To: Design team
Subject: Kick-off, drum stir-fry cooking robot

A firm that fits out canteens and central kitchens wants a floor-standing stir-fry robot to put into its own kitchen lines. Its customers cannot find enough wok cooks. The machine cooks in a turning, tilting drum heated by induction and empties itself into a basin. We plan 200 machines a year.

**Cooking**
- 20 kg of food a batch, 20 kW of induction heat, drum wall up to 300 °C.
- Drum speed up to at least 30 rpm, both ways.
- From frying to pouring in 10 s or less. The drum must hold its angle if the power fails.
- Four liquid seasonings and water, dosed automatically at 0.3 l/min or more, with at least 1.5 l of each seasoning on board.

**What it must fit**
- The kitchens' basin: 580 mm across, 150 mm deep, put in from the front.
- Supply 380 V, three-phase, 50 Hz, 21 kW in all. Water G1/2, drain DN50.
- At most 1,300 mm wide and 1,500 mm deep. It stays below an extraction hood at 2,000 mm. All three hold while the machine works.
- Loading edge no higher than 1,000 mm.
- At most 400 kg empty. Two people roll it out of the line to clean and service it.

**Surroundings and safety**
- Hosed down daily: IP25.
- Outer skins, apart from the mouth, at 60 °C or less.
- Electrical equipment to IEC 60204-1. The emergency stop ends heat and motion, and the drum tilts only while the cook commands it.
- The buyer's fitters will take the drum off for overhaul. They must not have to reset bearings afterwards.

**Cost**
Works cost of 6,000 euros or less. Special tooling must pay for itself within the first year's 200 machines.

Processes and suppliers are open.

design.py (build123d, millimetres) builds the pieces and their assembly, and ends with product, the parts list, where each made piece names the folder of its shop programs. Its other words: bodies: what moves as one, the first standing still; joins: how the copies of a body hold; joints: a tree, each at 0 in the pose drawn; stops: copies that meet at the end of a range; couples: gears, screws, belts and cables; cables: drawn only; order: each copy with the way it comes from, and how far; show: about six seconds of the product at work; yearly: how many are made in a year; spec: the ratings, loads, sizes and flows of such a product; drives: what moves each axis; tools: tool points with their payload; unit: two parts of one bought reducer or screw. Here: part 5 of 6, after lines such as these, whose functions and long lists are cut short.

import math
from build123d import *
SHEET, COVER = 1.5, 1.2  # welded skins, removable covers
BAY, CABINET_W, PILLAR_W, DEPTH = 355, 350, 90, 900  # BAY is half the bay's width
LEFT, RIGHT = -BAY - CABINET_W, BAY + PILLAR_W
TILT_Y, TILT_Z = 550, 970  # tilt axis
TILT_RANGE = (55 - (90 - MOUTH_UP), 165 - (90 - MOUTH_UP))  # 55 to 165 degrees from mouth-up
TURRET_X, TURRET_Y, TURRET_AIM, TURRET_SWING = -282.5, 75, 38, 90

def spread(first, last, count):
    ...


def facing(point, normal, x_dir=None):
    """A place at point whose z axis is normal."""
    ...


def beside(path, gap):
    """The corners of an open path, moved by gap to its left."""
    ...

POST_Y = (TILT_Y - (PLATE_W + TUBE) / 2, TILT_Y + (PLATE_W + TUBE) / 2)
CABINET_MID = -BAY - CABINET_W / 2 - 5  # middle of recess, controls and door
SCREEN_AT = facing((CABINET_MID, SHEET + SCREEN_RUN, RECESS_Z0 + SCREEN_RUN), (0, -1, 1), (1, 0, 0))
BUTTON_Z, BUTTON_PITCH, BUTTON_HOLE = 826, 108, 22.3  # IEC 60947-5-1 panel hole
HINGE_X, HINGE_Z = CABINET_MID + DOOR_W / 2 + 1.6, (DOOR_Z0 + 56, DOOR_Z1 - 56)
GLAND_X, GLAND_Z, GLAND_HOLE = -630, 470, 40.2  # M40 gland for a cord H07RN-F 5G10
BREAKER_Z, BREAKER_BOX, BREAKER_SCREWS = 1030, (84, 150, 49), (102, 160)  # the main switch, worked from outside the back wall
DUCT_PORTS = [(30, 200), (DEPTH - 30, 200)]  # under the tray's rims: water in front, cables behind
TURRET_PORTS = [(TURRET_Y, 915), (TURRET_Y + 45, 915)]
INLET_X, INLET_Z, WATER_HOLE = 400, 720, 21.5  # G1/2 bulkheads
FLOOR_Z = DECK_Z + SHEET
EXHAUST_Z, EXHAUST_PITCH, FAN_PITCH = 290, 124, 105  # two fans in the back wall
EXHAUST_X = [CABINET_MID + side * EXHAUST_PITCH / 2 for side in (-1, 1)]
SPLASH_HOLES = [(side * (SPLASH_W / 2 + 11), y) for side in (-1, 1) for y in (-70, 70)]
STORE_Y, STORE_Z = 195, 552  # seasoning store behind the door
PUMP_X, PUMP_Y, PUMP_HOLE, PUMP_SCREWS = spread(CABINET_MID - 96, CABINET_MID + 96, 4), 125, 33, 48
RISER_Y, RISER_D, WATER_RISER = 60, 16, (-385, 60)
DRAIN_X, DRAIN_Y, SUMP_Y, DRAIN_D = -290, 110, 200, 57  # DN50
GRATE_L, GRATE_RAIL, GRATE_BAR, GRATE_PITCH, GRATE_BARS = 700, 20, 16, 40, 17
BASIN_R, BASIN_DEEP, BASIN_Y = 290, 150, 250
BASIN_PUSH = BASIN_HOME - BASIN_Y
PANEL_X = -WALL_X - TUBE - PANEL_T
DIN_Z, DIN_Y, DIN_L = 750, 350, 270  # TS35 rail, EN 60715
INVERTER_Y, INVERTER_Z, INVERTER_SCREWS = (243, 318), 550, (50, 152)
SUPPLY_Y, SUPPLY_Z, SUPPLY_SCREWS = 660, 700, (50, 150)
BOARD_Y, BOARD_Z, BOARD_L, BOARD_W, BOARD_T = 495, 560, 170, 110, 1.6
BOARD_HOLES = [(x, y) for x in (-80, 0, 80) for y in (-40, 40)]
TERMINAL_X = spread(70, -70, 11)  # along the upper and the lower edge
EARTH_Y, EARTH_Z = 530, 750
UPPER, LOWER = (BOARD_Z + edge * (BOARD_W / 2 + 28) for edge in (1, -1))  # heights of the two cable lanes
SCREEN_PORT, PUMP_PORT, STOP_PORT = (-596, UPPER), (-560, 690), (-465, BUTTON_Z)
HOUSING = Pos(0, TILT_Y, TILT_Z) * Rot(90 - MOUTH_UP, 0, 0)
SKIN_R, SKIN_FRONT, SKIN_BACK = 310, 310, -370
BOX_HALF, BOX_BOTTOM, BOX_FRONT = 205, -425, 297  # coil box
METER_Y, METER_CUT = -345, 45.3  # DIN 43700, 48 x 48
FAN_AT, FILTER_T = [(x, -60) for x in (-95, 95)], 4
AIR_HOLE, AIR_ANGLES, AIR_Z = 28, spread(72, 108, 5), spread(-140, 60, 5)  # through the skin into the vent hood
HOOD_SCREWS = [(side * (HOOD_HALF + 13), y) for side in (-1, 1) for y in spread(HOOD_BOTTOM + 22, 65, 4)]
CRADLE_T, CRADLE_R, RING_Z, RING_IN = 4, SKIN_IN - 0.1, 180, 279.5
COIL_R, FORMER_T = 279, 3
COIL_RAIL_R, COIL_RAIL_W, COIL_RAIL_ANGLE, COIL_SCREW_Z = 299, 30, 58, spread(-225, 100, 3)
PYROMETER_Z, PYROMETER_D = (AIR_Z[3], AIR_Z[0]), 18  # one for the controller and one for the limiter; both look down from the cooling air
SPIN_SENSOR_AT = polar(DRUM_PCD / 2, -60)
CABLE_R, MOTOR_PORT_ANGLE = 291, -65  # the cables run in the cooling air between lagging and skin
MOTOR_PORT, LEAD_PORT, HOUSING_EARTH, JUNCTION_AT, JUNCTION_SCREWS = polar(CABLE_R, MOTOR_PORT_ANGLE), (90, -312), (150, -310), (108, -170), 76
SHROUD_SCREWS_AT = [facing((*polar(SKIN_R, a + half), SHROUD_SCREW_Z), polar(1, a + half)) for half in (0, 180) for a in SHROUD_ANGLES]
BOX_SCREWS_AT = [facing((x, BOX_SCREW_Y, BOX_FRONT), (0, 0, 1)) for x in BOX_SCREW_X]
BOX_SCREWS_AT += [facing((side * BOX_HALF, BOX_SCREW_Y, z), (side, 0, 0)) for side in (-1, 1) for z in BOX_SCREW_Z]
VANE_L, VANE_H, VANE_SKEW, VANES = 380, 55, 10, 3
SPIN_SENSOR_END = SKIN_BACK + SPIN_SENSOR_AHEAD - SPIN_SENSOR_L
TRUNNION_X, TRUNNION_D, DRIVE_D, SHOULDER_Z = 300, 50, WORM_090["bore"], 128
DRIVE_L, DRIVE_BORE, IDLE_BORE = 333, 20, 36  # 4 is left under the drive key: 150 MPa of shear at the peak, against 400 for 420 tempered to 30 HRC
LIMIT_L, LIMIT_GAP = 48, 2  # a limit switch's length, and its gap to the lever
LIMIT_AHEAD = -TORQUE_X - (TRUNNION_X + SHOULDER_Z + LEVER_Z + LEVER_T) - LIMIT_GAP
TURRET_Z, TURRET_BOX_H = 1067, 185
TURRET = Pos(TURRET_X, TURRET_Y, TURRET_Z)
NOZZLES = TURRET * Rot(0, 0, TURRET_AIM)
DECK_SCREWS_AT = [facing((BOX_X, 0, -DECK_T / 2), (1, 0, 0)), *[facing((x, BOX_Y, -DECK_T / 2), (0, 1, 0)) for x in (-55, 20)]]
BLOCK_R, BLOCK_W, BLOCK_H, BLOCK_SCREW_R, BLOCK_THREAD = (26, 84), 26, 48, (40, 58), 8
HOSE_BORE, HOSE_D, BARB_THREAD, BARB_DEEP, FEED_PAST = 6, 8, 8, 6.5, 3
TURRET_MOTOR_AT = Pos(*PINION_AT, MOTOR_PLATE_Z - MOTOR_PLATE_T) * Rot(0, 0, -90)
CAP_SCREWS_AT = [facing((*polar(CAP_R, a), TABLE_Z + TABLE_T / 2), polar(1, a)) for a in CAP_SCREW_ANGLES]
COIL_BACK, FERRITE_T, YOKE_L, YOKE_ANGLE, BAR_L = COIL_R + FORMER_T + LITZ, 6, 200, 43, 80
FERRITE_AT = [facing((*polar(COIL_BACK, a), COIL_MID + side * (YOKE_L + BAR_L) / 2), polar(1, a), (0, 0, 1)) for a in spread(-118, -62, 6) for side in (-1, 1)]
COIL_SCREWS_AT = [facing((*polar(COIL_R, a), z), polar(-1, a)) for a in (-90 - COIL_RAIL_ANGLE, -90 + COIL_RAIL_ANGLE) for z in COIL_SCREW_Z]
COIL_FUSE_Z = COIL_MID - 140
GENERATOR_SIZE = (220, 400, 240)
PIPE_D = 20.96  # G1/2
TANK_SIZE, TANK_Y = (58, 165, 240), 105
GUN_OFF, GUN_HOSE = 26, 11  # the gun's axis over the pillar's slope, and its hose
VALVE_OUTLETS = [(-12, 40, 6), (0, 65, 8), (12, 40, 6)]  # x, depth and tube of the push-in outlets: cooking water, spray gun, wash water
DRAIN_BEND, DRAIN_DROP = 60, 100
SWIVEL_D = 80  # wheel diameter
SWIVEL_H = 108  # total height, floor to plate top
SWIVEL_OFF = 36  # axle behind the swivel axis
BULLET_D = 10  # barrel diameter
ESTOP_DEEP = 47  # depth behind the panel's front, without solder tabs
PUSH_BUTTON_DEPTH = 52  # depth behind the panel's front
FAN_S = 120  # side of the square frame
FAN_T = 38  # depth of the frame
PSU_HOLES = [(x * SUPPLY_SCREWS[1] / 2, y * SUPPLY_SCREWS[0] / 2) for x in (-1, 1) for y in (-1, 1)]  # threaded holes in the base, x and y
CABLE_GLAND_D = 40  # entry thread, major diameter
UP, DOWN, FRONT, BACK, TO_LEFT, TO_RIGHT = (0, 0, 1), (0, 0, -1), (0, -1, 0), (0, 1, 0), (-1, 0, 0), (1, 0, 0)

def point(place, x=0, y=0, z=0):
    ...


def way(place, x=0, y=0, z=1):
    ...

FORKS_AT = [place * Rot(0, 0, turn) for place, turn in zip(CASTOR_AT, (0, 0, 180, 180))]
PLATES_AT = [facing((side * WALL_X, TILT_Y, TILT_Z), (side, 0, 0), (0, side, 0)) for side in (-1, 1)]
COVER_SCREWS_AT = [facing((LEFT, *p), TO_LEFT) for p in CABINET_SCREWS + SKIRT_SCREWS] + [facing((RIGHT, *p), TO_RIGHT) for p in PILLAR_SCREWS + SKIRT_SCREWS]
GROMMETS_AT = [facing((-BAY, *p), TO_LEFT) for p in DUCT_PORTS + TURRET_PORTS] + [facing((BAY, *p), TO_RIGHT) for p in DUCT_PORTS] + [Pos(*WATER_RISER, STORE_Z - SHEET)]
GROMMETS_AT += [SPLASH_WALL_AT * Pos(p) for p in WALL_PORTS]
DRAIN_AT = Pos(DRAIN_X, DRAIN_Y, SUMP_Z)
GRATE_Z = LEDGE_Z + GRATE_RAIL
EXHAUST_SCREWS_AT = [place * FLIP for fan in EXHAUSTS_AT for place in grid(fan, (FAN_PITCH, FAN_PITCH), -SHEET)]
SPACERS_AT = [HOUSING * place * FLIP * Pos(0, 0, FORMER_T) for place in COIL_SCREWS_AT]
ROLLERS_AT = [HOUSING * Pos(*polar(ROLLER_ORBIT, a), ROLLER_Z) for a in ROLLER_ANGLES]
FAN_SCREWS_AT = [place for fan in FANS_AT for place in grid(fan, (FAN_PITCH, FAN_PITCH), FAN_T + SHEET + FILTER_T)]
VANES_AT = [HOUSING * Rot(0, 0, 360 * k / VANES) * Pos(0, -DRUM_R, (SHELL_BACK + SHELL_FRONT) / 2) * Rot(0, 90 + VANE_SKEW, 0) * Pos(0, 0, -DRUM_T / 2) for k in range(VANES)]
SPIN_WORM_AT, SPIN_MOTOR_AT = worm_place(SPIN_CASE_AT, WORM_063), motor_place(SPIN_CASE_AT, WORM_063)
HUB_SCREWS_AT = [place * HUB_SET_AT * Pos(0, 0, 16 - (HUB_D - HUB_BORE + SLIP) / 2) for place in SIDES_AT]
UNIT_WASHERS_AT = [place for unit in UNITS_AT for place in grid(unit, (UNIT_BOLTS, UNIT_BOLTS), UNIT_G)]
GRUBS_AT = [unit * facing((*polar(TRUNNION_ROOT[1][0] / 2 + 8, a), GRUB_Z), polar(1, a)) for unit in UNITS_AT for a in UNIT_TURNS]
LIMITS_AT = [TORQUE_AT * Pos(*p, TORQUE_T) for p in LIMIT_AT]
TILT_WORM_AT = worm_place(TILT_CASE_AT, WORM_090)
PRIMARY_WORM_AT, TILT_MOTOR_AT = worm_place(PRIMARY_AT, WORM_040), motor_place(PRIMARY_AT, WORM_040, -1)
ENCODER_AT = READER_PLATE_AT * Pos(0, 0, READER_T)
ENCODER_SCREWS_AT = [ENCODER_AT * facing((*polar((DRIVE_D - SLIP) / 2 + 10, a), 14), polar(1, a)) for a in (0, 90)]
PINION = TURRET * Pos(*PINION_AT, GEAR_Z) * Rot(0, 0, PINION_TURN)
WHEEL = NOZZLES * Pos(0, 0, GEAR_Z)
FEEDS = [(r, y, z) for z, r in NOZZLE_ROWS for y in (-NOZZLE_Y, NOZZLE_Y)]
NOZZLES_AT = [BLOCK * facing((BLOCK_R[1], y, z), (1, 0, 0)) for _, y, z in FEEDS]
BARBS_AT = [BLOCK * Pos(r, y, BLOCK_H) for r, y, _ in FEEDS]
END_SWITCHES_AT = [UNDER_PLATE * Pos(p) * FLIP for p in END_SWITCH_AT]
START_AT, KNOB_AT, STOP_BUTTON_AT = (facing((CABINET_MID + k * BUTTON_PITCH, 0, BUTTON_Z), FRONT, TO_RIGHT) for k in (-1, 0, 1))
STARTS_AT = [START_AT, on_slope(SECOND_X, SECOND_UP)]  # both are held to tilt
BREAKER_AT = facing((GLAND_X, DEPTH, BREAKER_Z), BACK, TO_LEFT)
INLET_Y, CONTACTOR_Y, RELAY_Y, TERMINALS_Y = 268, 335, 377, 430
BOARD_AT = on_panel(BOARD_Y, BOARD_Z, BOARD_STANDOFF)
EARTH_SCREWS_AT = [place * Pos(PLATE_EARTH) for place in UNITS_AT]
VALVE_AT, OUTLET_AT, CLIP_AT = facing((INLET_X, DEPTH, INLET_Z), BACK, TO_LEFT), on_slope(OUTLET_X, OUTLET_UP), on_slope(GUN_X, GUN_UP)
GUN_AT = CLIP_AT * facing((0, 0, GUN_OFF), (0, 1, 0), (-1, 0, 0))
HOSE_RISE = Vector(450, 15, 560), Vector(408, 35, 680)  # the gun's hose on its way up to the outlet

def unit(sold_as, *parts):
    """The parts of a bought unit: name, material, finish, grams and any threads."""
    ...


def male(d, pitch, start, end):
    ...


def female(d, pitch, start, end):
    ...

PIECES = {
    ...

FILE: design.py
    **unit("cable gland M40 x 1.5, cable 22 to 32 mm, nylon, IP68", ("Gland body", "pa6", "light grey", 39.2, male(CABLE_GLAND_D, 1.5, (0, 0, 1), (0, 0, -14))), ("Gland seal", "rubber", "black", 14.4),
           ("Gland dome nut", "pa6", "light grey", 27), ("Gland locknut", "pa6", "light grey", 10.4, female(CABLE_GLAND_D, 1.5, (0, 0, -2), (0, 0, -11.5)))),
    **unit("induction generator 380 V 20 kW, RS-485, enable input, with fans", ("Induction generator", "aluminium", "aluminium", 12000)),
    **unit("DIN rail TS35 x 270", ("DIN rail", "zinc steel", "zinc steel", 95)),
    **unit("main switch: circuit breaker 4-pole 400 V 50 A with 30 mA leakage protection, in a flush box IP65 with lockable lid",
           ("Breaker", "pa66", "white plastic", 480), ("Breaker box", "PC V0", "light grey plastic", 210), ("Breaker lid", "PC V0", "clear", 35)),
    **unit("rail terminal set 400 V 57 A, five poles", ("Inlet terminals", "pa66", "grey plastic", 150)),
    **unit("contactor 3-pole 400 V 50 A, coil 24 V", ("Contactor", "pa66", "dark grey plastic", 900)),
    **unit("safety relay, two channels, 24 V", ("Safety relay", "pa66", "yellow plastic", 190)),
    **unit("rail terminal set 400 V 57 A with 6 A fuses and earth terminal", ("Fused terminals", "pa66", "grey plastic", 260)),
    **unit("frequency inverter 380 V 0.75 kW 2.5 A, RS-485, safe torque off, limit inputs, relay output", ("Inverter", "pc", "dark grey plastic", 1000)),
    **unit("enclosed power supply 24 V 350 W, 14.6 A, 215 x 115 x 30",
           ("Power supply", "aluminium", "aluminium", 760, *[female(4, 0.7, (*p, 0), (*p, 4)) for p in PSU_HOLES])),
    **unit("peristaltic pump 24 V 10 W, 400 ml/min, 0.2 MPa", ("Pump head", "pp", "white plastic", 50), ("Pump motor", "nickel steel", "nickel", 190)),
    **unit("food canister 2 l with 6 mm dip tube", ("Canister", "hdpe", "white plastic", 170)),
    **unit("twin solenoid valve G1/2, 24 V 2 x 5 W, with check valve, push-in outlets and one free outlet", ("Water valve", "pa66", "white plastic", 260, male(PIPE_D, 1.814, (0, 0, 0), (0, 0, 20)))),
    **unit("bulkhead hose outlet G1/2, push-in for 8 mm tube", ("Gun outlet", "brass", "chrome", 60, male(PIPE_D, 1.814, (0, 0, 0), (0, 0, -12)))),
    **unit("back nut G1/2", ("Pipe nut", "brass", "chrome", 12, female(PIPE_D, 1.814, (0, 0, 0), (0, 0, 6)))),
    **unit("spring clip holder for a 16 mm neck", ("Gun clip", "stainless spring steel 301", "stainless steel", 20)),
    **unit("rinsing spray gun G1/2", ("Gun body", "brass", "chrome", 190), ("Gun grip", "pp", "#1b2a8c plastic", 25), ("Gun lever", "pp", "#1b2a8c plastic", 18)),
    **unit("hose tag", ("Hose tag", "pp", "green plastic", 4)),
    **unit("hose marker tag", ("Hose tie", "pp", "green plastic", 1)),
}
PIECES["Nozzle"]["threads"] = [male(6, 1, (0, 0, -2), (0, 0, -8))]
PIECES["Nozzle block"]["threads"] = [female(6, 1, (BLOCK_R[1], y, z), (BLOCK_R[1] - 10, y, z)) for _, y, z in FEEDS]


# ---------------------------------------------------------------- order of assembly
def copies(*names):
    """Copies by name: "Leg" is Leg-1, ("Leg", 4) all four, and "Leg-3" or "@group" stand as they are."""
    listed = [name if isinstance(name, tuple) else (name, 1) for name in names]
    return [copy for name, count in listed for copy in ([name] if name[0] == "@" or name[-1].isdigit() else [f"{name}-{k + 1}" for k in range(count)])]


def put(*names, side=UP, travel=60):
    return [{"put": copies(*names), "from": list(side), "travel": travel}]


def put_by(path, *names):
    return [{"put": copies(*names), "path": [list(move) for move in path]}]


def put_each(name, places, travel=40, sign=1, then=None):
    """Each copy along its own z axis, and from there by the move then; copies that come from one side share a step."""
    sides = {}
    for copy, place in zip(copies((name, len(places))), places):
        sides.setdefault(tuple(round(v, 6) for v in way(place, z=sign)), []).append(copy)
    if then:
        return [step for side, names in sides.items() for step in put_by([[travel * v for v in side], then], *names)]
    return [step for side, names in sides.items() for step in put(*names, side=side, travel=travel)]


def group(name, *steps):
    return [{"group": name, "steps": [step for part in steps for step in part]}]


def members(steps):
    return [copy for step in steps for copy in (members(step["steps"]) if "group" in step else step["put"]) if copy[0] != "@"]


def within(place, *others):
    return [place * other for other in others]


MOUTHWARD, REARWARD, OVER, UNDER = way(HOUSING), way(HOUSING, z=-1), way(HOUSING, 0, 1, 0), way(HOUSING, 0, -1, 0)
SLOPE_OUT = way(CLIP_AT)

FRAME_STEPS = [
    *put("Long rail"), *put(("Cross rail", 2), ("Side rail", 2)), *put("Long rail-2", side=BACK), *put(("Leg", 4), ("Castor pad", 4), side=DOWN),
    *put(("Cabinet post", 2), ("Pillar post", 2)), *put(("Bearing plate", 2), travel=200),
    *put("Cabinet wall", side=TO_RIGHT), *put("Pillar wall", side=TO_LEFT), *put("Cabinet floor", side=TO_LEFT, travel=400), *put("Partition", side=TO_LEFT, travel=400),
    *put("Splash wall", side=TO_LEFT, travel=400),
    *put("Tray pan", travel=1200), *put("Apron-1", side=FRONT), *put("Apron-2", side=BACK),
    *group("cabinet shell", put("Cabinet wrap"), put("Recess liner", side=BACK, travel=200), put(("Recess cheek", 2), side=BACK, travel=200)),
    *put("@cabinet shell", side=TO_LEFT, travel=400), *put("Pillar wrap", side=TO_RIGHT, travel=120),
    *put("Turret box", side=TO_RIGHT), *put("Turret floor", side=DOWN),
    *put(("Foot insert", 4), ("Foot", 4), side=DOWN), *put(("Castor plate", 4), ("Castor fork", 4), ("Castor wheel", 4), side=DOWN),
    *[step for k, side in ((1, 1), (2, -1)) for step in put_by([(0, 0, -20), (side * 25, 0, 0), (0, 0, -100)], *copies(("Castor screw", 16))[k - 1::2])],
    *put_each("Grommet", GROMMETS_AT, 10), *put(("Hose grommet", len(PUMP_X)), travel=10), *put_by([(0, 0, 150), (0, -200, 0)], "Drain flange"), *put("Drain elbow", side=DOWN)]
DRUM_STEPS = group(
    "drum", put("Drum shell"), put_each("Vane", [place * Rot(-90, 0, 0) for place in VANES_AT]), put("Drum track", side=MOUTHWARD), put("Drum end", side=REARWARD),
    put("Drum hub", side=REARWARD), put("Drum neck", side=MOUTHWARD), put("Mouth ring", side=MOUTHWARD), put("Mouth band", side=MOUTHWARD))
# The spin bearings are fitted and set on the bench. Both cups are pressed into the bare carrier; the shaft is pressed
# through the greased seal into the front cone, whose small face stands on a tube that comes through the carrier's open rear.
CARTRIDGE_STEPS = group(
    "spin cartridge", put("Bearing carrier"), put("Spin bearing cup-2", side=REARWARD), put("Spin bearing cup-1", side=MOUTHWARD),
    put("Spin bearing cone-1", side=MOUTHWARD), put("Spin seal-1", side=MOUTHWARD),
    group("spin shaft", put("Spin shaft"), put("Spin flange", side=MOUTHWARD)), put("@spin shaft", side=MOUTHWARD, travel=260),
    put("Bearing spacer", side=REARWARD, travel=260), put("Spin bearing cone-2", side=REARWARD, travel=180), put("Seal sleeve", side=REARWARD, travel=160),
    put("Spin seal-2", side=REARWARD, travel=160), put("Lock nut", side=REARWARD, travel=140))
SHROUD_STEPS = [step for k, side in ((1, UNDER), (2, OVER)) for step in group(f"shroud {k}", put(f"Shroud half-{k}"), put(f"Mouth seal-{k}", side=side))]
ROLLER_STEPS = [step for k in (1, 2) for step in group(
    f"roller {k}", put(f"Roller-{k}"), put(f"Roller bearing inner ring-{k}", f"Roller bearing outer ring-{k}", side=REARWARD),
    put(f"Bore circlip-{k}", side=REARWARD), put(f"Roller pin-{k}", side=MOUTHWARD), put(f"Roller circlip-{k}", side=REARWARD))]
SPIN_GEARMOTOR = ("Spin reducer case", "Spin worm wheel", "Spin worm", "Spin motor stator", "Spin motor rotor", "Spin motor cowl")
HOUSING_STEPS = group(
    "housing", put("Rear plate"), put(("Clinch nut", 4), side=MOUTHWARD), put(("Side plate", 2), ("Coil rail", 2), "Sensor rail", side=MOUTHWARD), put("Front ring", side=MOUTHWARD),
    put("Housing skin", side=MOUTHWARD, travel=700), put(("Lifting eye", 4), side=OVER), put("Trunnion hub", side=TO_LEFT), put("Idle hub", side=TO_RIGHT),
    put(("Coil box side", 2), side=UNDER, travel=200), put("Coil box front", side=MOUTHWARD), put("Coil box heel", side=UNDER, travel=120),
    put("Vent hood", side=OVER), put("Vent front", side=MOUTHWARD),
    group("vent grille", put("Vent grille"), put(("Baffle standoff", 4), side=MOUTHWARD)), put("@vent grille", side=REARWARD),
    CARTRIDGE_STEPS, put("@spin cartridge", side=MOUTHWARD, travel=950), put(("Carrier screw", 6), side=REARWARD), put(("Motor grommet", 2), side=REARWARD, travel=10),
    put_by([way(HOUSING, z=200), way(HOUSING, 0, -200, 0)], "Earth stud-2"), put("Earth nut-3", side=REARWARD), put("Earth nut-4", side=REARWARD),
    put_each("Coil spacer", SPACERS_AT, 60, -1, way(HOUSING, z=600)),
    put_by([way(HOUSING, 0, 80, 0), way(HOUSING, z=600)], "Coil former", "Coil winding", "Coil yoke", "Coil fuse", ("Coil ferrite", len(FERRITE_AT))),
    put_each("Coil screw", within(HOUSING, *COIL_SCREWS_AT), 50, then=way(HOUSING, z=600)),
    put("Drum liner", "Coil blanket", side=MOUTHWARD, travel=750), put(("Liner screw", 4), side=MOUTHWARD, travel=750),
    *[put_by([way(HOUSING, 0, 46, 0), way(HOUSING, z=-260)], f"Pyrometer-{k}") for k in (1, 2)], put("Vent baffle", side=REARWARD), put(("Baffle screw", 4), side=REARWARD),
    ROLLER_STEPS, put_by([way(HOUSING, z=-24), way(HOUSING, 0, -200, 0)], "@roller 1"), put_by([way(HOUSING, z=-24), way(HOUSING, 0, -200, 0)], "@roller 2"),
    put(("Roller washer", 2), side=MOUTHWARD, travel=30), put(("Roller nut", 2), side=MOUTHWARD, travel=25),
    put("Heat barrier", side=MOUTHWARD, travel=750), DRUM_STEPS, put("@drum", side=MOUTHWARD, travel=750),
    put(("Drum screw", 6), side=REARWARD, travel=80), put(("Access plug", 6), side=REARWARD, travel=10),
    put("Spin key", side=TO_RIGHT), put("Spin sensor", side=REARWARD), put("Junction box", side=REARWARD), put(("Junction screw", 2), side=REARWARD),
    group("spin drive", put(*SPIN_GEARMOTOR), put("Spin bracket", side=MOUTHWARD), put(("Spin reducer screw", 4), side=MOUTHWARD)),
    put("@spin drive", side=REARWARD, travel=240), put(("Bracket screw", 4), side=REARWARD),
    put("Meter case", "Meter window", side=MOUTHWARD, travel=70), put_by([way(HOUSING, z=-62), way(HOUSING, 0, -130, 0)], "Meter clamp"),
    group("fan floor", put("Coil box floor"), put(("Fan frame", 2), ("Fan rotor", 2), side=OVER), put(("Fan filter", 2), side=UNDER), put_each("Fan screw", FAN_SCREWS_AT)),
    put("@fan floor", side=UNDER), put_each("Coil box screw", within(HOUSING, *BOX_SCREWS_AT)),
    SHROUD_STEPS, *[put_by([way(HOUSING, z=11.4), way(HOUSING, 0, side * 320, 0)], f"@shroud {k}") for k, side in ((1, 1), (2, -1))], put_each("Shroud screw", within(HOUSING, *SHROUD_SCREWS_AT)),
    group("motor hood", put("Motor hood"), put("Hood back", side=REARWARD)), put("@motor hood", side=REARWARD, travel=300), put(("Hood screw", len(HOOD_SCREWS)), side=REARWARD))
TILT_GEARMOTOR = ("Tilt reducer case", "Tilt worm wheel", "Tilt worm", "Primary reducer case", "Primary worm wheel", "Primary worm",
                  "Tilt motor stator", "Tilt motor rotor", "Tilt motor brake", "Tilt motor cowl")
TILT_STEPS = [
    *put("@housing", travel=900),
    *group("drive trunnion", put("Drive trunnion"), put("Hub key-1", side=MOUTHWARD), put("Hub key-2", side=REARWARD),
           put("Lead sleeve", side=TO_RIGHT, travel=360), put("Sleeve clamp", side=TO_LEFT)),
    *put("@drive trunnion", side=TO_LEFT, travel=420),
    *group("idle trunnion", put("Idle trunnion"), put("Cable sleeve", side=TO_RIGHT, travel=130)), *put("@idle trunnion", side=TO_RIGHT, travel=160),
    *put_each("Hub set screw", HUB_SCREWS_AT), *put_each("Trunnion seal", PLATES_AT, 360), *put_each("Centring ring", PLATES_AT, 360),
    *[step for k, side in ((1, TO_LEFT), (2, TO_RIGHT)) for step in put(f"Tilt bearing housing-{k}", f"Tilt bearing outer ring-{k}", f"Tilt bearing inner ring-{k}", side=side, travel=360)],
    *put_each("Tilt bearing washer", UNIT_WASHERS_AT), *put_each("Tilt bearing screw", UNIT_WASHERS_AT), *put_each("Bearing set screw", GRUBS_AT, 12),
    *put_each("Earth screw", EARTH_SCREWS_AT, 100), *put("Cable disc", side=TO_RIGHT),
    *put("Drive key", side=MOUTHWARD, travel=20),
    *group("stop lever", put("Lever hub"), put("Stop lever", side=TO_LEFT)), *put("@stop lever", side=TO_LEFT, travel=300),
    *put(("Stop post", 2), side=TO_LEFT, travel=350), *put(("Stop buffer", 2), side=TO_LEFT, travel=300),
    *group("torque arm", put("Torque plate"), put(("Torque bush", 2), side=TO_LEFT)),
    *group("tilt drive", put(*TILT_GEARMOTOR), put("@torque arm", side=TO_RIGHT), put(("Tilt reducer screw", 4), side=TO_RIGHT), put(("Limit switch", 2), side=TO_LEFT)),
    *put("@tilt drive", side=TO_LEFT, travel=300), *put(("Stop screw", 2), side=TO_LEFT, travel=170),
    *put("Reader plate", side=TO_LEFT), *put(("Reader plate screw", 2), side=TO_LEFT), *put("Encoder reader", "Encoder ring", side=TO_LEFT),
    *put(("Reader screw", 2), side=TO_LEFT), *put_each("Encoder set screw", ENCODER_SCREWS_AT, 12)]
PANEL_STEPS = [
    *group("control plate", put("Control plate"), put(("Board standoff", len(BOARD_HOLES)), side=TO_RIGHT), put("Earth stud", side=TO_RIGHT),
           put("Earth nut-1", side=TO_LEFT), put("Earth nut-2", side=TO_LEFT), put("DIN rail", ("Inverter", 2), "Power supply", "Control board", side=TO_LEFT),
           put(("DIN rail screw", 2), ("Inverter screw", 4), ("Board screw", len(BOARD_HOLES)), side=TO_LEFT), put(("Power supply screw", 4), side=TO_RIGHT),
           put("Inlet terminals", "Contactor", "Safety relay", "Fused terminals", side=TO_LEFT)),
    *put("@control plate", side=TO_LEFT, travel=350), *put(("Control plate screw", 4), side=TO_LEFT),
    *put("Induction generator", side=TO_LEFT, travel=300), *put(("Generator screw", 4))]
TURNING_STEPS = group(
    "nozzle head", put("Turntable"), put("Nozzle block"), put(("Block screw", 2), side=DOWN), put_each("Nozzle", NOZZLES_AT), put(("Hose barb", len(PUMP_X)), ("Water barb", 2)))
# The spindle is pressed into the upper bearing while a tube through the cup backs the inner ring. The lower bearing follows
# under a sleeve that bears on both its rings, with deck and spindle each on an anvil.
TURRET_STEPS = [
    *group("turret drive", put("Turret deck"), put("Spindle cup", side=DOWN), put(("Cup screw", 3), side=DOWN),
           put("Spindle bearing inner ring-2", "Spindle bearing outer ring-2"), put("Spindle", travel=80),
           put("Spindle bearing inner ring-1", "Spindle bearing outer ring-1", side=DOWN),
           put("V-ring"), put("Turret wheel", side=DOWN), put("Wheel set screw", side=way(WHEEL, 1, 0, 0), travel=15), put("Flag screw", side=DOWN),
           put(("Turret standoff", 3), side=DOWN),
           group("turret motor", put("Turret motor plate"), put("Turret gearbox", "Turret motor", "Turret motor tags", "Turret motor shaft", side=DOWN),
                 put(("Turret motor screw", 4)), put("Turret pinion"), put("Pinion set screw", side=way(PINION, 1, 0, 0), travel=15), put(("End switch", 2), side=DOWN)),
           put("@turret motor", side=DOWN), put(("Standoff screw", 3), side=DOWN), TURNING_STEPS, put("@nozzle head"), put(("Turntable screw", 3))),
    *put("@turret drive", travel=300), *put_each("Deck screw", within(TURRET, *DECK_SCREWS_AT), 15),
    *group("turret cap", put("Turret cap"), put("Turret lid")), *put("@turret cap", travel=180), *put_each("Cap screw", within(NOZZLES, *CAP_SCREWS_AT), 10)]
DOOR_STEPS = group("door", put("Door"), put("Door strike", side=BACK), put("Door pull", side=FRONT))
FITTING_STEPS = [
    *put("Screen case", "Screen glass", side=way(SCREEN_AT), travel=40), *put("Screen clamp", side=way(SCREEN_AT, z=-1), travel=40),
    *put("Start barrel", "Start button", "Speed potentiometer", "Speed knob", "Emergency stop body", "Emergency stop head", side=FRONT),
    *put("Start nut", "Potentiometer nut", "Emergency stop nut", side=BACK), *put("Start contacts", "Emergency stop contacts", side=BACK),
    *put("Start barrel-2", "Start button-2", side=SLOPE_OUT), *put("Start nut-2", side=way(CLIP_AT, z=-1)), *put("Start contacts-2", side=way(CLIP_AT, z=-1)),
    *put("Gland body", "Gland seal", "Gland dome nut", side=BACK), *put("Gland locknut", side=FRONT),
    *put("Breaker", "Breaker box", "Breaker lid", side=BACK), *put(("Breaker screw", 4), side=BACK),
    *put(("Pump head", 4), ("Pump motor", 4), side=DOWN, travel=80), *put(("Pump screw", 8), side=DOWN), *put("Catch housing", "Catch magnet", side=DOWN), *put(("Catch screw", 2), side=DOWN),
    *put_by([(0, -50, 0), (90, 0, 0)], "Water valve"), *put("Pipe nut-1", side=BACK), *put("Gun outlet", "Gun clip", side=SLOPE_OUT), *put("Pipe nut-2", side=way(CLIP_AT, z=-1), travel=30),
    *put_by([(0, -60, 0), (-350, 0, 0)], "Fan frame-3", "Fan rotor-3"), *put_by([(0, -60, 0), (-350, 0, 0)], "Fan frame-4", "Fan rotor-4"),
    *put(("Exhaust screw", len(EXHAUST_SCREWS_AT)), side=BACK), *put("Splash hood", side=BACK), *put(("Splash hood screw", len(SPLASH_HOLES)), side=BACK),
    *put(("Gun clip screw", 2), side=SLOPE_OUT), *put("Gun body", "Gun grip", "Gun lever", side=SLOPE_OUT), *put("Hose tag", "Hose tie", side=FRONT)]
CLOSING_STEPS = [
    *put_by([(0, 0, 30), (0, -200, 0)], ("Canister", 4)), *DOOR_STEPS, *put("@door", side=FRONT),
    *put(("Hinge pin half", 2), ("Hinge ring", 2), ("Hinge socket half", 2), side=FRONT),
    *put("Cabinet cover", side=TO_LEFT), *put("Pillar cover", side=TO_RIGHT), *put_each("Cover screw", COVER_SCREWS_AT, 15),
    *put_by([(0, 0, 135), (0, -200, 0)], "Strainer"), *group("grate", put("Grate rail"), put(("Grate bar", GRATE_BARS), side=BACK), put("Grate rail-2", side=BACK), put(("Basin stop", 2))),
    *put_by([(0, 0, 35), (0, -950, 0)], "@grate"), *put_by([(0, 0, 15), (0, -560, 0)], "Basin")]
ORDER = FRAME_STEPS + FITTING_STEPS + PANEL_STEPS + TURRET_STEPS + HOUSING_STEPS + TILT_STEPS + CLOSING_STEPS


# ---------------------------------------------------------------- joins, bodies and joints
def joined(how, *pairs):
    """Each pair joins every copy of its first entry to every copy of its second."""
    return [[a, b, how] for first, second in pairs for a in copies(first) for b in copies(second)]


def paired(how, first, second, count):
    return [[a, b, how] for a, b in zip(copies((first, count)), copies((second, count)))]


JOINS = [
    *joined("weld", (("Cross rail", 2), ("Long rail", 2)), (("Side rail", 2), ("Long rail", 2)), *[(f"Leg-{k}", f"Long rail-{2 - k % 2}") for k in (1, 2, 3, 4)],
            *[(f"Castor pad-{k}", f"Cross rail-{(k + 1) // 2}") for k in (1, 2, 3, 4)], ("Castor pad-3", "Side rail-2"), ("Castor pad-4", "Side rail-2"),
            (("Cabinet post", 2), "Cross rail-1"), (("Pillar post", 2), "Cross rail-2"), (("Cabinet post", 2), "Bearing plate-1"), (("Pillar post", 2), "Bearing plate-2"),
            (("Cabinet post", 2), "Cabinet wall"), (("Pillar post", 2), "Pillar wall"), ("Cabinet wall", "Cabinet wrap"), ("Pillar wall", "Pillar wrap"),
            (("Long rail", 2), "Cabinet wrap"), (("Long rail", 2), "Pillar wrap"), (("Long rail", 2), "Cabinet floor"), ("Partition", "Cabinet floor"), ("Partition", "Cabinet wall"),
            ("Recess liner", "Cabinet wrap"), (("Recess cheek", 2), "Recess liner"), (("Recess cheek", 2), "Cabinet wrap"),
            ("Tray pan", "Cabinet wall"), ("Tray pan", "Pillar wall"), (("Apron", 2), "Tray pan"), (("Apron", 2), "Cabinet wrap"), (("Apron", 2), "Pillar wrap"),
            ("Turret box", "Cabinet wall"), ("Turret floor", "Turret box"), ("Cabinet wrap", ("Hinge pin half", 2)), (("Hinge socket half", 2), "Door"), ("Door strike", "Door"),
            ("Splash wall", "Partition"), ("Splash wall", "Cabinet wall"),
            (("Grate bar", GRATE_BARS), ("Grate rail", 2)), *[(f"Basin stop-{k}", f"Grate bar-{bar}") for k, bar in ((1, 5), (1, 6), (2, 12), (2, 13))],
            ("Sensor rail", "Rear plate"), ("Sensor rail", "Front ring"), ("Trunnion hub", "Side plate-1"), ("Idle hub", "Side plate-2"),
            ("Coil box front", "Housing skin"), (("Coil box side", 2), "Coil box heel"), ("Coil box heel", "Rear plate"), ("Mouth band", "Mouth ring"),
            (("Side plate", 2), "Rear plate"), (("Side plate", 2), "Front ring"), (("Coil rail", 2), "Rear plate"), (("Coil rail", 2), "Front ring"),
            ("Housing skin", "Rear plate"), ("Housing skin", "Front ring"), ("Vent hood", "Housing skin"), (("Lifting eye", 4), "Housing skin"),
            (("Coil box side", 2), "Housing skin"), (("Coil box side", 2), "Rear plate"), (("Coil box side", 2), "Coil box front"),
            ("Vent front", "Vent hood"), ("Vent grille", "Vent hood"), ("Hood back", "Motor hood"), ("Turret lid", "Turret cap"), ("Stop lever", "Lever hub"),
            ("Mouth ring", "Drum neck"), ("Drum neck", "Drum shell"), ("Drum end", "Drum shell"), ("Drum track", "Drum shell"), (("Vane", VANES), "Drum shell"),
            ("Drum hub", "Drum end"), ("Spin flange", "Spin shaft")),
    *paired("glue", "Mouth seal", "Shroud half", 2),  # bedded in silicone adhesive
    *joined("clamp", ("Sleeve clamp", "Lead sleeve")),
    # Shaft seals and the V-ring are drawn at their fitted sizes, without their oversize
    *joined("press", (("Clinch nut", 4), "Rear plate"), (("Board standoff", len(BOARD_HOLES)), "Control plate"), (("Spin bearing cup", 2), "Bearing carrier"),
            (("Baffle standoff", 4), "Vent grille"), (("Torque bush", 2), "Torque plate"),
            ("Cable disc", "Idle trunnion"),
            ("Spin bearing cone-1", "Spin shaft"), (("Spin seal", 2), "Bearing carrier"), (("Spindle bearing outer ring", 2), "Spindle cup"),
            (("Spindle bearing inner ring", 2), "Spindle"), ("V-ring", "Spindle"), ("Speed knob", "Speed potentiometer")),
    *paired("press", "Foot insert", "Leg", 4), *paired("press", "Trunnion seal", "Bearing plate", 2),
    *paired("press", "Roller bearing outer ring", "Roller", 2),
    *paired("snap", "Roller circlip", "Roller pin", 2), *paired("snap", "Bore circlip", "Roller", 2),
    *joined("snap", *[(device, "DIN rail") for device in ("Inlet terminals", "Contactor", "Safety relay", "Fused terminals")], ("Door pull", "Door"), ("Gun body", "Gun clip")),
    *joined("rests", (("Grate rail", 2), "Tray pan"), ("Strainer", "Tray pan"), (("Canister", 4), "Cabinet floor"))]

BODIES = {
    "frame": ["Long rail-1"],
    "drum": members(DRUM_STEPS) + copies("Heat barrier", ("Drum screw", 6), "Spin flange", "Spin shaft", ("Spin bearing cone", 2), "Bearing spacer", "Seal sleeve", "Lock nut", "Spin key", "Spin worm wheel"),
    "spin rotor": copies("Spin worm", "Spin motor rotor"),
    **{f"roller {k}": [f"Roller-{k}", f"Roller bearing outer ring-{k}", f"Bore circlip-{k}"] for k in (1, 2)},
    "tilt worm": copies("Tilt worm", "Primary worm wheel"),
    "tilt rotor": copies("Primary worm", "Tilt motor rotor"),
    "turret": members(TURNING_STEPS) + copies("Spindle", "V-ring", ("Spindle bearing inner ring", 2), "Turret wheel", "Wheel set screw", "Flag screw",
                                              ("Turntable screw", 3), "Turret cap", "Turret lid", ("Cap screw", 3)),
    "pinion": copies("Turret pinion", "Pinion set screw", "Turret motor shaft"),
    "basin": copies("Basin"),
    "door": members(DOOR_STEPS) + copies(("Hinge socket half", 2)),
    **{f"{part} {k}": [f"Castor {part}-{k}"] for part in ("fork", "wheel") for k in (1, 2, 3, 4)}}
BODIES["housing"] = [copy for copy in members(HOUSING_STEPS) if not any(copy in body for body in BODIES.values())] + copies(
    "Drive trunnion", "Idle trunnion", ("Hub key", 2), ("Hub set screw", 2), ("Tilt bearing inner ring", 2), ("Bearing set screw", 4), "Drive key", "Lever hub", "Stop lever",
    "Tilt worm wheel", "Encoder ring", ("Encoder set screw", 2), "Lead sleeve", "Sleeve clamp", "Cable sleeve", "Cable disc")


def hinge(name, on, moves, place, **more):
    return {"name": name, "type": "hinge", "on": on, "moves": moves, "at": list(point(place)), "axis": list(way(place)), **more}

# Fans, buttons, knob, feet, the main switch with its lid and the gun's lever move within their bought units, and have no joints here
JOINTS = [
    hinge("tilt", "frame", "housing", facing((0, TILT_Y, TILT_Z), TO_RIGHT), range=list(TILT_RANGE)),
    hinge("spin", "housing", "drum", HOUSING),
    hinge("turret", "frame", "turret", TURRET, range=[-TURRET_SWING, 0]),
    hinge("tilt worm", "frame", "tilt worm", TILT_WORM_AT), hinge("tilt rotor", "frame", "tilt rotor", TILT_MOTOR_AT),
    hinge("spin rotor", "housing", "spin rotor", SPIN_MOTOR_AT), hinge("pinion", "frame", "pinion", PINION),
    *[hinge(f"roller {k}", "housing", f"roller {k}", place) for k, place in enumerate(ROLLERS_AT, 1)],
    hinge("door", "frame", "door", Pos(HINGE_X, -BULLET_D / 2, HINGE_Z[0]), range=[0, 181], holds_by=["Catch magnet-1", "Door strike-1"]),
    # The basin only stands on the grate: the cook pushes it home against its stops, and pulls it out to the front.
    {"name": "basin", "type": "slide", "on": "frame", "moves": "basin", "at": [0, BASIN_Y, GRATE_Z], "axis": list(BACK), "range": [0, BASIN_PUSH], "loose": True},
    *[hinge(f"swivel {k}", "frame", f"fork {k}", place) for k, place in enumerate(FORKS_AT, 1)],
    *[hinge(f"castor {k}", f"fork {k}", f"wheel {k}", place * facing((-SWIVEL_OFF, 0, SWIVEL_D / 2 - SWIVEL_H), (0, 1, 0)))
      for k, place in enumerate(FORKS_AT, 1)]]


# ---------------------------------------------------------------- cables and hoses
# Spin motor, signals, cut-out loop and a fourth lead: where each lies in a grommet, and side by side in the idle trunnion.
BUNDLE, LOOM = [(-5, -3), (5, -3), (-3.5, 6), (3.5, 6)], (-4.2, 3.7, -11.2, 10.2)
# They turn with the trunnion, untwisted; a loop that hangs from the pillar's rear post gives the 170 that the tilt takes.
SLACK_LOOP = [(820, 320), (820, 700), (POST_Y[1], 700), (POST_Y[1], 480), (TILT_Y + 80, 480), (TILT_Y + 80, 760)]


def cable(d, finish, *route):
    """route lists corners, which are rounded to 3.2 diameters. They lie on the frame, or on the body last named among them."""
    body, corners = "frame", []
    for item in route:
        if isinstance(item, str):
            body = item
        else:
            corners.append((body, Vector(item)))
    legs = [b - a for (_, a), (_, b) in zip(corners, corners[1:])]
    through = [(*corners[0], legs[0])]
    for (body, corner), before, after in zip(corners[1:], legs, legs[1:]):
        run = 3.2 * d * math.tan(math.radians(before.get_angle(after)) / 2)
        through += [(body, corner - before.normalized() * run, before), (body, corner + after.normalized() * run, after)][run < 0.5:]
    through.append((*corners[-1], legs[-1]))
    return {"d": d, "finish": finish, "through": [[body, [round(v, 1) for v in at], [round(v, 3) for v in heading.normalized()]] for body, at, heading in through]}


def in_housing(*corners):
    return ["housing", *[point(HOUSING, *corner) for corner in corners]]


def from_board(terminal, edge, x):
    """Out of a terminal on the board's upper (1) or lower (-1) edge, and across to the lane at x."""
    at_x, y, z = point(BOARD_AT, TERMINAL_X[terminal], edge * BOARD_W / 2, BOARD_T + 4)
    return [(at_x, y, z), (at_x, y, z + edge * 28), (x, y, z + edge * 28)]


def through_rear_duct(x, dy, dz, pillar_x):
    y, z = DUCT_PORTS[1][0] + dy, DUCT_PORTS[1][1] + dz
    return [(x, 395, 425), (x, 395, z), (x, y, z), (pillar_x, y, z)]


def round_liner(first, last, z0, z1=None, radius=CABLE_R):
    """Corners between lagging and skin, from one angle to another."""
    count = math.ceil(abs(last - first) / 14) + 1
    return [(*polar(radius, a), z) for a, z in zip(spread(first, last, count), spread(z0, z0 if z1 is None else z1, count))]


def into_housing(k, corners=SLACK_LOOP):
    """Round the slack loop in the pillar, through the idle trunnion, along the lagging and out of the rear plate's port."""
    gap, (dx, dy) = LOOM[k], BUNDLE[k]
    hang, back, port = -85 - gap, -300 - gap, (MOTOR_PORT[0] + dx, MOTOR_PORT[1] + dy)
    return [*[(PILLAR_LANE, *p) for p in beside(corners, -gap)],
            *in_housing((PILLAR_LANE, -45, hang), (PILLAR_LANE, gap, hang), (PILLAR_LANE, gap, 4), (CABLE_R - 4, gap, 4), (CABLE_R - 1, gap, back),
                        *round_liner(-13, MOTOR_PORT_ANGLE + 13, back), (*port, back))]


def behind_port(k, z):
    return MOTOR_PORT[0] + BUNDLE[k][0], MOTOR_PORT[1] + BUNDLE[k][1], z


def to_junction(k):
    x, y, z = behind_port(k, SKIN_BACK - 25)
    return [*into_housing(k), *in_housing((x, y, z), (x, JUNCTION_AT[1] - 25, z))]


def from_pyrometer(k, last):
    """Down through an air hole, and round the left side of the lagging to the angle last."""
    z, angle, top, back = PYROMETER_Z[k], AIR_ANGLES[4 - k], COIL_RAIL_R + CRADLE_T + 50, -300 - 10 * k
    return [(0, top, z), (0, top + 22, z), (*polar(top + 22, angle), z), (*polar(CABLE_R, angle), z), *round_liner(angle, last, back)]


def into_turret(k):
    """Through the wall and the hollow spindle to the barb of nozzle k."""
    dx, dy = polar(7.7, TURRET_AIM + (-148, 148, -84, 84, -27, 27)[k])
    x, y, z = TURRET_X + dx, TURRET_Y + dy, TURRET_PORTS[0][1] - dx
    top, bow = TURRET_Z + 125 + 9 * (k // 2), polar(-22, TURRET_AIM)
    barb = point(BARBS_AT[k], z=3)
    return [(-BAY - 30, y, z), (x, y, z), "turret", (x, y, TURRET_Z + 25), (x + bow[0], y + bow[1], top), (*barb[:2], top), barb]


def to_turret_box(x, dy, dz):
    y, z = TURRET_PORTS[1][0] + dy, TURRET_PORTS[1][1] + dz
    return [(x, 172, UPPER), (x, 172, z), (x, y, z), (-BAY + 30, y, z)]


def from_junction(k):
    """From its socket through the rear plate into the coil box."""
    dx, dy = polar(6.5, 72 * k + 18)
    x, y, z = LEAD_PORT[0] + dx, LEAD_PORT[1] + dy, SKIN_BACK - 24 + dy
    return [(x, JUNCTION_AT[1] - 25, z), (x, y, z), (x, y, SKIN_BACK + 30)]


BLACK, GREY, EARTH = "black rubber", "grey plastic", "green and yellow plastic"
SILICONE = "#a8452c silicone"  # flexible cable for 180 C
CLEAR_HOSE, WATER_TUBE, PALE = "clear plastic", "white plastic", "#d8d8d2 plastic"  # food-grade polyurethane 6 x 8 for 7 bar and 4 x 6 for 10 bar; braided
RAIL_TOP, RAIL_FOOT, WIRE_X = DIN_Z + 45, DIN_Z - 45, PANEL_X - 30  # terminals of the rail's devices
INVERTER_TOP, INVERTER_FOOT, GENERATOR_TOP = INVERTER_Z + 69, INVERTER_Z - 69, FLOOR_Z + GENERATOR_SIZE[2] + 12
PILLAR_LANE, COIL_LANE, READER_LANE = RIGHT - COVER - 7, -TRUNNION_X - DRIVE_L - 47, point(ENCODER_AT, z=5)[0]
EARTH_ENDS = [point(place, z=6) for place in EARTH_SCREWS_AT]
LIMIT_ENDS, SWITCH_ENDS = [point(place, z=LIMIT_L - LIMIT_AHEAD) for place in LIMITS_AT], [point(place, z=25) for place in END_SWITCHES_AT]
TURRET_TAG, FAN_LEADS = point(TURRET * TURRET_MOTOR_AT, -98, 10.4, -16.5), BOX_BOTTOM + SHEET + FAN_T - 2
BREAKER_ENDS = [point(BREAKER_AT, 0, side * 45, -BREAKER_BOX[2] / 2) for side in (-1, 1)]
INVERTER_FRONT, START_X = PANEL_X - 130, CABINET_MID - BUTTON_PITCH  # the inverters' control terminals
VALVE_ENDS = [point(VALVE_AT, x, -32, -deep) for x, deep, _ in VALVE_OUTLETS]

# Rails
#   380 V 3-phase, 35 A: supply cord 5 x 10 mm2 > main switch, a 50 A breaker with leakage protection > inlet terminals > contactor > fused terminals, all in 10 mm2
#     > induction generator, 31 A (4 x 10 mm2) > coil (two silicone-sheathed litz leads of 20 mm2, free to twist over 0.7 m, in the left trunnion's PTFE sleeve)
#     > 6 A fuses > inverter 1, 2.5 A > tilt motor, 0.8 A; inverter 2, 2.5 A > spin motor, 1.6 A (4 x 1 mm2, through the right trunnion)
#   Earth: earth terminal > stud of the control plate > left bearing plate and the welded frame > right bearing plate > stud of the housing;
#     generator, inverters, motors and power supply have an earth core in their cables
#   220 V, 2 A: inlet terminals > 6 A fuse > power supply
#   24 V, 14.6 A: power supply > control board (fuse 7.5 A) > safety relay, screen, sensors, temperature limiter, cabinet fans 0.8 A
#     low-side outputs > tilt brake 0.9 A, four pumps 0.4 A, two valves 0.2 A, coil fans 0.8 A, safety relay's start
#     bridge, limited to 1.4 A > turret motor; RS-485 > screen, both inverters, generator, tilt encoder
#     inputs < two limit switches, two end switches, spin sensor, pyrometer 1, both start buttons, speed knob, safety relay
#   5 V, 0.5 A: the board's converter > microcontroller, RS-485 driver, speed knob
# Safety circuits, all wired past the microcontroller
#   Stop: both contacts of the emergency stop open the safety relay: the contactor drops, and pumps, valves, brake and turret lose their 24 V.
#   Heat: the limiter in the coil box reads its own pyrometer 2, and latches open at 330 C or on a broken lead. Its contact and the coil's thermal fuse
#     lie in series (junction box > cut-out loop, 2 x 0.75 mm2 > safety relay's first channel), so that either drops the contactor.
#     Inverter 2's relay closes the generator's enable input only while the drum turns.
#   Tilt: the second contacts of both start buttons feed inverter 1's safe-torque-off input in series, so the housing moves only while both are held.
#     The pillar's button is joined to the other by plain tracks on the board. The first contacts tell the controller that both were let go before a tilt.
#     The brake's lead passes through that inverter's relay, and each limit switch also blocks its own direction there (the board's plug Tilt limits).
# Ring lugs with toothed washers on the earths, plugs, cable ties and hose clips are left out
CABLES = [
    cable(26, BLACK, (GLAND_X, DEPTH + 300, 13), (GLAND_X, DEPTH + 140, 13), (GLAND_X, DEPTH + 140, GLAND_Z), (GLAND_X, DEPTH - 96, GLAND_Z),
          (GLAND_X, DEPTH - 96, 600), (*BREAKER_ENDS[0][:2], 840), BREAKER_ENDS[0]),
    cable(16, BLACK, BREAKER_ENDS[1], (*BREAKER_ENDS[1][:2], 1170), (GLAND_X, INLET_Y, 1170), (WIRE_X, INLET_Y, 1170), (WIRE_X, INLET_Y, RAIL_TOP)),
    cable(14, BLACK, (WIRE_X, 241, RAIL_FOOT), (WIRE_X, 241, 658), (WIRE_X, 332, 658), (WIRE_X, 332, RAIL_FOOT)),
    cable(14, BLACK, (WIRE_X, 324, RAIL_TOP), (WIRE_X, 324, 845), (WIRE_X, 415, 845), (WIRE_X, 415, RAIL_TOP)),
    cable(15, BLACK, (WIRE_X, 404, RAIL_FOOT), (WIRE_X, 404, 656), (-525, 404, 656), (-525, 404, 510), (-525, 450, 455), (-525, 450, GENERATOR_TOP)),
    *[cable(7, BLACK, (WIRE_X, start, RAIL_TOP), (WIRE_X, start, 820), (-520, start, 820), (-520, y, z), (-520, y, INVERTER_TOP))
      for start, y, z in zip((448, 436), INVERTER_Y, (850, 820))],
    cable(6, BLACK, (WIRE_X + 15, 295, RAIL_FOOT), (WIRE_X + 15, 295, 682), (WIRE_X + 15, 430, 682), (WIRE_X + 15, 430, RAIL_FOOT)),
    cable(6, BLACK, (WIRE_X, 460, RAIL_TOP), (WIRE_X, 460, 830), (WIRE_X, 592, 830), (WIRE_X, 592, 555), (PANEL_X - 12, 700, 555), (PANEL_X - 12, 700, SUPPLY_Z - 105)),
    cable(6, EARTH, (PANEL_X - 11, 460, RAIL_FOOT), (PANEL_X - 11, 460, 680), (PANEL_X - 6, EARTH_Y, 680), (PANEL_X - 6, EARTH_Y, EARTH_Z - 5)),
    cable(6, EARTH, (PANEL_X - 6, EARTH_Y, EARTH_Z + 5), (PANEL_X - 6, EARTH_Y, 860), (PANEL_X - 6, EARTH_ENDS[0][1], 860), (PANEL_X - 6, *EARTH_ENDS[0][1:]), EARTH_ENDS[0]),
    cable(5, EARTH, EARTH_ENDS[1], (PILLAR_LANE, *EARTH_ENDS[1][1:]), *into_housing(3, SLACK_LOOP[2:]),
          *in_housing(behind_port(3, -420), (*HOUSING_EARTH, -420), (*HOUSING_EARTH, SKIN_BACK - 14))),
    *[cable(8, SILICONE, (-600, TILT_Y - dz, GENERATOR_TOP), (-600, TILT_Y - dz, 520), (COIL_LANE, TILT_Y - dz, 600), (COIL_LANE, TILT_Y - dz, TILT_Z), (-640, TILT_Y - dz, TILT_Z),
            *in_housing((-TRUNNION_X - 20, 1, dz), (-COIL_R - 5, 1, dz), *round_liner(189, 239, dz, 66 + dz, COIL_BACK - 4))) for dz in (-4.2, 4.2)],
    cable(8, GREY, (-480, INVERTER_Y[0], INVERTER_FOOT), (-480, INVERTER_Y[0], 430), (-640, INVERTER_Y[0], 430), (-640, 620, 430), (-640, 620, 720), (-640, 668.5, 720)),
    cable(8, SILICONE, (-480, INVERTER_Y[1], INVERTER_FOOT), (-480, INVERTER_Y[1], 425), *through_rear_duct(-436, *BUNDLE[0], PILLAR_LANE), *into_housing(0),
          *in_housing(behind_port(0, -533), (behind_port(0, 0)[0], -190, -533), (61, -190, -533))),
    # safety circuits: cut-out loop, thermal fuse, limiter and its pyrometer; generator's enable; hold-to-run; tilt limits
    cable(5, SILICONE, (-446, RELAY_Y - 7, RAIL_FOOT), (-446, RELAY_Y - 7, 500), *through_rear_duct(-446, *BUNDLE[2], PILLAR_LANE), *to_junction(2)),
    cable(3, SILICONE, *in_housing(*from_junction(1), (0, -COIL_BACK - 12, -270), (0, -COIL_BACK - 3, COIL_FUSE_Z - 12))),
    cable(5, SILICONE, *in_housing(*from_junction(3), (12, METER_Y, -200), (12, METER_Y, BOX_FRONT - 60))),
    cable(4, SILICONE, *in_housing(*from_pyrometer(1, 255), (-12, METER_Y, -200), (-12, METER_Y, BOX_FRONT - 60))),
    cable(4, "yellow plastic", (INVERTER_FRONT, INVERTER_Y[1], 505), (-544, INVERTER_Y[1], 505), (-544, 470, 505), (-544, 470, GENERATOR_TOP)),
    cable(5, "yellow plastic", (START_X + 10, PUSH_BUTTON_DEPTH, BUTTON_Z), (START_X + 10, 150, BUTTON_Z), (START_X + 7, 150, UPPER), (START_X + 7, 230, UPPER),
          (START_X + 7, 230, 530), (INVERTER_FRONT, 230, 530)),
    cable(4, "yellow plastic", *from_board(8, -1, -590), (-590, 285, LOWER), (-590, 245, 530), (INVERTER_FRONT, 245, 530)),
    # second button: under the other cables in the rear duct, and up the pillar's front
    cable(4, "yellow plastic", from_board(9, -1, 0)[0], (-418, 551, 435), (-403, 551, 395), (-403, 551, 190.5), (-403, DUCT_PORTS[1][0], 190.5), (430, DUCT_PORTS[1][0], 190.5),
          (430, 278, 190.5), (430, 278, 880), point(STARTS_AT[1], z=-100), point(STARTS_AT[1], z=-PUSH_BUTTON_DEPTH)),
    # 24 V and signals
    cable(6, "red and black plastic", *from_board(10, -1, PANEL_X - 16)[:2], (PANEL_X - 12, 640, LOWER), (PANEL_X - 12, 640, SUPPLY_Z - 105)),
    cable(7, SILICONE, *from_board(0, -1, -424)[:2], *through_rear_duct(-424, *BUNDLE[1], PILLAR_LANE), *to_junction(1)),
    cable(5, GREY, *from_board(1, -1, -412)[:2], *through_rear_duct(-412, *BUNDLE[3], 428), (428, DUCT_PORTS[1][0], INLET_Z + 45), (423, 850, INLET_Z + 45)),
    *[cable(3, BLACK, *from_board(0, -1, lane)[:2], (lane, 425, 440), (lane, 880, 440), (x, 880, 400 + 10 * k), (x, 880, EXHAUST_Z + FAN_S / 2))
      for k, (x, lane) in enumerate(zip(EXHAUST_X, (-405, -410)))],
    *[cable(4, GREY, *from_board(2 + k, -1, lane), (lane, 210, LOWER), (lane, 210, PUMP_PORT[1]), (lane, 165, PUMP_PORT[1]), (x, PUMP_Y, PUMP_PORT[1]), (x, PUMP_Y, STORE_Z + 63.5))
      for k, (x, lane) in enumerate(zip(PUMP_X[::-1], spread(PUMP_PORT[0] + 7.5, PUMP_PORT[0] - 7.5, 4)))],
    cable(5, GREY, *from_board(6, -1, -580), (-580, 290, LOWER), (-580, 260, 510), (INVERTER_FRONT, 260, 510)),
    cable(5, GREY, (INVERTER_FRONT, 260, 545), (-652, 260, 545), (-652, 500, LOWER), (-652, 620, LOWER), (-652, 620, 720), (-652, 668.5, 720)),
    cable(5, GREY, *from_board(7, -1, -500), (-500, BOARD_Y + 28, GENERATOR_TOP)),
    cable(5, GREY, (-490, 460, GENERATOR_TOP), (-490, 460, 450), (-505, INVERTER_Y[1] + 20, 450), (-505, INVERTER_Y[1] + 20, INVERTER_FOOT)),
    cable(5, GREY, (-505, INVERTER_Y[1] - 20, INVERTER_FOOT), (-505, INVERTER_Y[1] - 20, 455), (-505, INVERTER_Y[0], 455), (-505, INVERTER_Y[0], INVERTER_FOOT)),
    cable(6, GREY, *from_board(0, 1, -455), (-455, RELAY_Y, UPPER), (-455, RELAY_Y, RAIL_FOOT)),
    cable(4, GREY, (-468, RELAY_Y, RAIL_FOOT), (-468, RELAY_Y, 685), (-468, 345, 685), (-468, 345, RAIL_FOOT)),
    cable(6, "yellow plastic", point(STOP_BUTTON_AT, z=-ESTOP_DEEP), point(STOP_BUTTON_AT, z=-120), (STOP_PORT[0], 170, BUTTON_Z), (STOP_PORT[0], RELAY_Y, BUTTON_Z), (STOP_PORT[0], RELAY_Y, RAIL_TOP)),
    *[cable(5, GREY, *from_board(k, 1, x), (x, 150, UPPER), (x, 150, BUTTON_Z), (x, deep, BUTTON_Z))
      for k, x, deep in ((1, CABINET_MID, 30), (2, START_X, PUSH_BUTTON_DEPTH))],
    cable(6, GREY, *from_board(3, 1, SCREEN_PORT[0] - 7), (SCREEN_PORT[0] - 7, 160, UPPER), point(SCREEN_AT, -73, 0, -120), point(SCREEN_AT, -73, 0, -32)),
    cable(4.5, BLACK, *from_board(4, 1, READER_LANE), (READER_LANE, 440, 700), (READER_LANE, 440, TILT_Z), point(ENCODER_AT, 70, 0, 5)),
    cable(4, BLACK, *from_board(5, 1, -545), (-545, LIMIT_ENDS[0][1], 720), (-545, *LIMIT_ENDS[0][1:]), LIMIT_ENDS[0]),
    cable(4, BLACK, *from_board(6, 1, -570), (-570, 430, 720), (-570, 430, 1095), (-550, LIMIT_ENDS[1][1], 1095), (-550, *LIMIT_ENDS[1][1:]), LIMIT_ENDS[1]),
    cable(4, BLACK, *from_board(7, 1, SCREEN_PORT[0] + 8), *to_turret_box(SCREEN_PORT[0] + 8, 5, 0), (TURRET_TAG[0], TURRET_TAG[1], 925), TURRET_TAG),
    *[cable(3, BLACK, *from_board(8 + k, 1, SCREEN_PORT[0] + 3 - 4 * k), *to_turret_box(SCREEN_PORT[0] + 3 - 4 * k, -4, 4 - 8 * k), (*end[:2], 940), end) for k, end in enumerate(SWITCH_ENDS)],
    cable(4, SILICONE, *in_housing((*SPIN_SENSOR_AT, SPIN_SENSOR_END), (*SPIN_SENSOR_AT, SPIN_SENSOR_END - 20), (JUNCTION_AT[0], -115, -395), (JUNCTION_AT[0], JUNCTION_AT[1] + 25, -395))),
    *[cable(3, SILICONE, *in_housing(*from_junction(k), (x, FAN_LEADS, -170), (x, FAN_LEADS, z - FAN_S / 2))) for k, (x, z) in zip((4, 0), FAN_AT)],
    cable(4, SILICONE, *in_housing(*from_pyrometer(0, 272), *from_junction(2)[::-1])),
    # oil, two sauces and starch water from the canisters; cooking and wash water from the valve
    *[cable(HOSE_D, CLEAR_HOSE, (x, PUMP_Y, FLOOR_Z + TANK_SIZE[2] + 28), (x, PUMP_Y, STORE_Z - SHEET - 35)) for x in PUMP_X],
    *[cable(HOSE_D, CLEAR_HOSE, (x, PUMP_Y - 30, STORE_Z - SHEET - 20), (x, RISER_Y, STORE_Z - SHEET - 20), (x, RISER_Y, 860 - 30 * k), *into_turret(k)) for k, x in enumerate(PUMP_X[::-1])],
    *[cable(6, WATER_TUBE, start, (*start[:2], 600), (408 + dz, 800, 240), (408 + dz, DUCT_PORTS[0][0], DUCT_PORTS[0][1] + dz), (WATER_RISER[0] - dz, DUCT_PORTS[0][0], DUCT_PORTS[0][1] + dz),
            (WATER_RISER[0] - dz, WATER_RISER[1], 400), (WATER_RISER[0] - dz, WATER_RISER[1], 620), (-410 - dz, 90, 880), *into_turret(k))
      for k, start, dz in ((4, VALVE_ENDS[0], 4), (5, VALVE_ENDS[2], -4))],
    cable(8, WATER_TUBE, VALVE_ENDS[1], (*VALVE_ENDS[1][:2], 640), (420, 760, 620), (420, 260, 660), point(OUTLET_AT, z=-70), point(OUTLET_AT, z=-24)),
    cable(GUN_HOSE, PALE, point(GUN_AT, z=-126), point(GUN_AT, z=-160), (352, 30, 621), (298, -20, 402), (257, -25, 294), (255, -25, 245), (293, -25, 195), (385, -25, 195),
          (425, -25, 228), (465, -25, 295), (474, -20, 400), *HOSE_RISE, point(OUTLET_AT, z=68), point(OUTLET_AT, z=20)),
    cable(14, PALE, point(VALVE_AT, z=18), (INLET_X, 1080, INLET_Z), (INLET_X, 1180, 640), (INLET_X, 1220, 520), (INLET_X, 1150, 330), (INLET_X - 60, 1060, 120),
          (INLET_X - 120, 1060, 7), (INLET_X - 300, 1100, 7)),
    cable(DRAIN_D - 1, "#1c2f96 plastic", point(DRAIN_AT, DRAIN_BEND + 30, 0, -DRAIN_DROP), (-110, DRAIN_Y, 34), (300, 480, 28))]
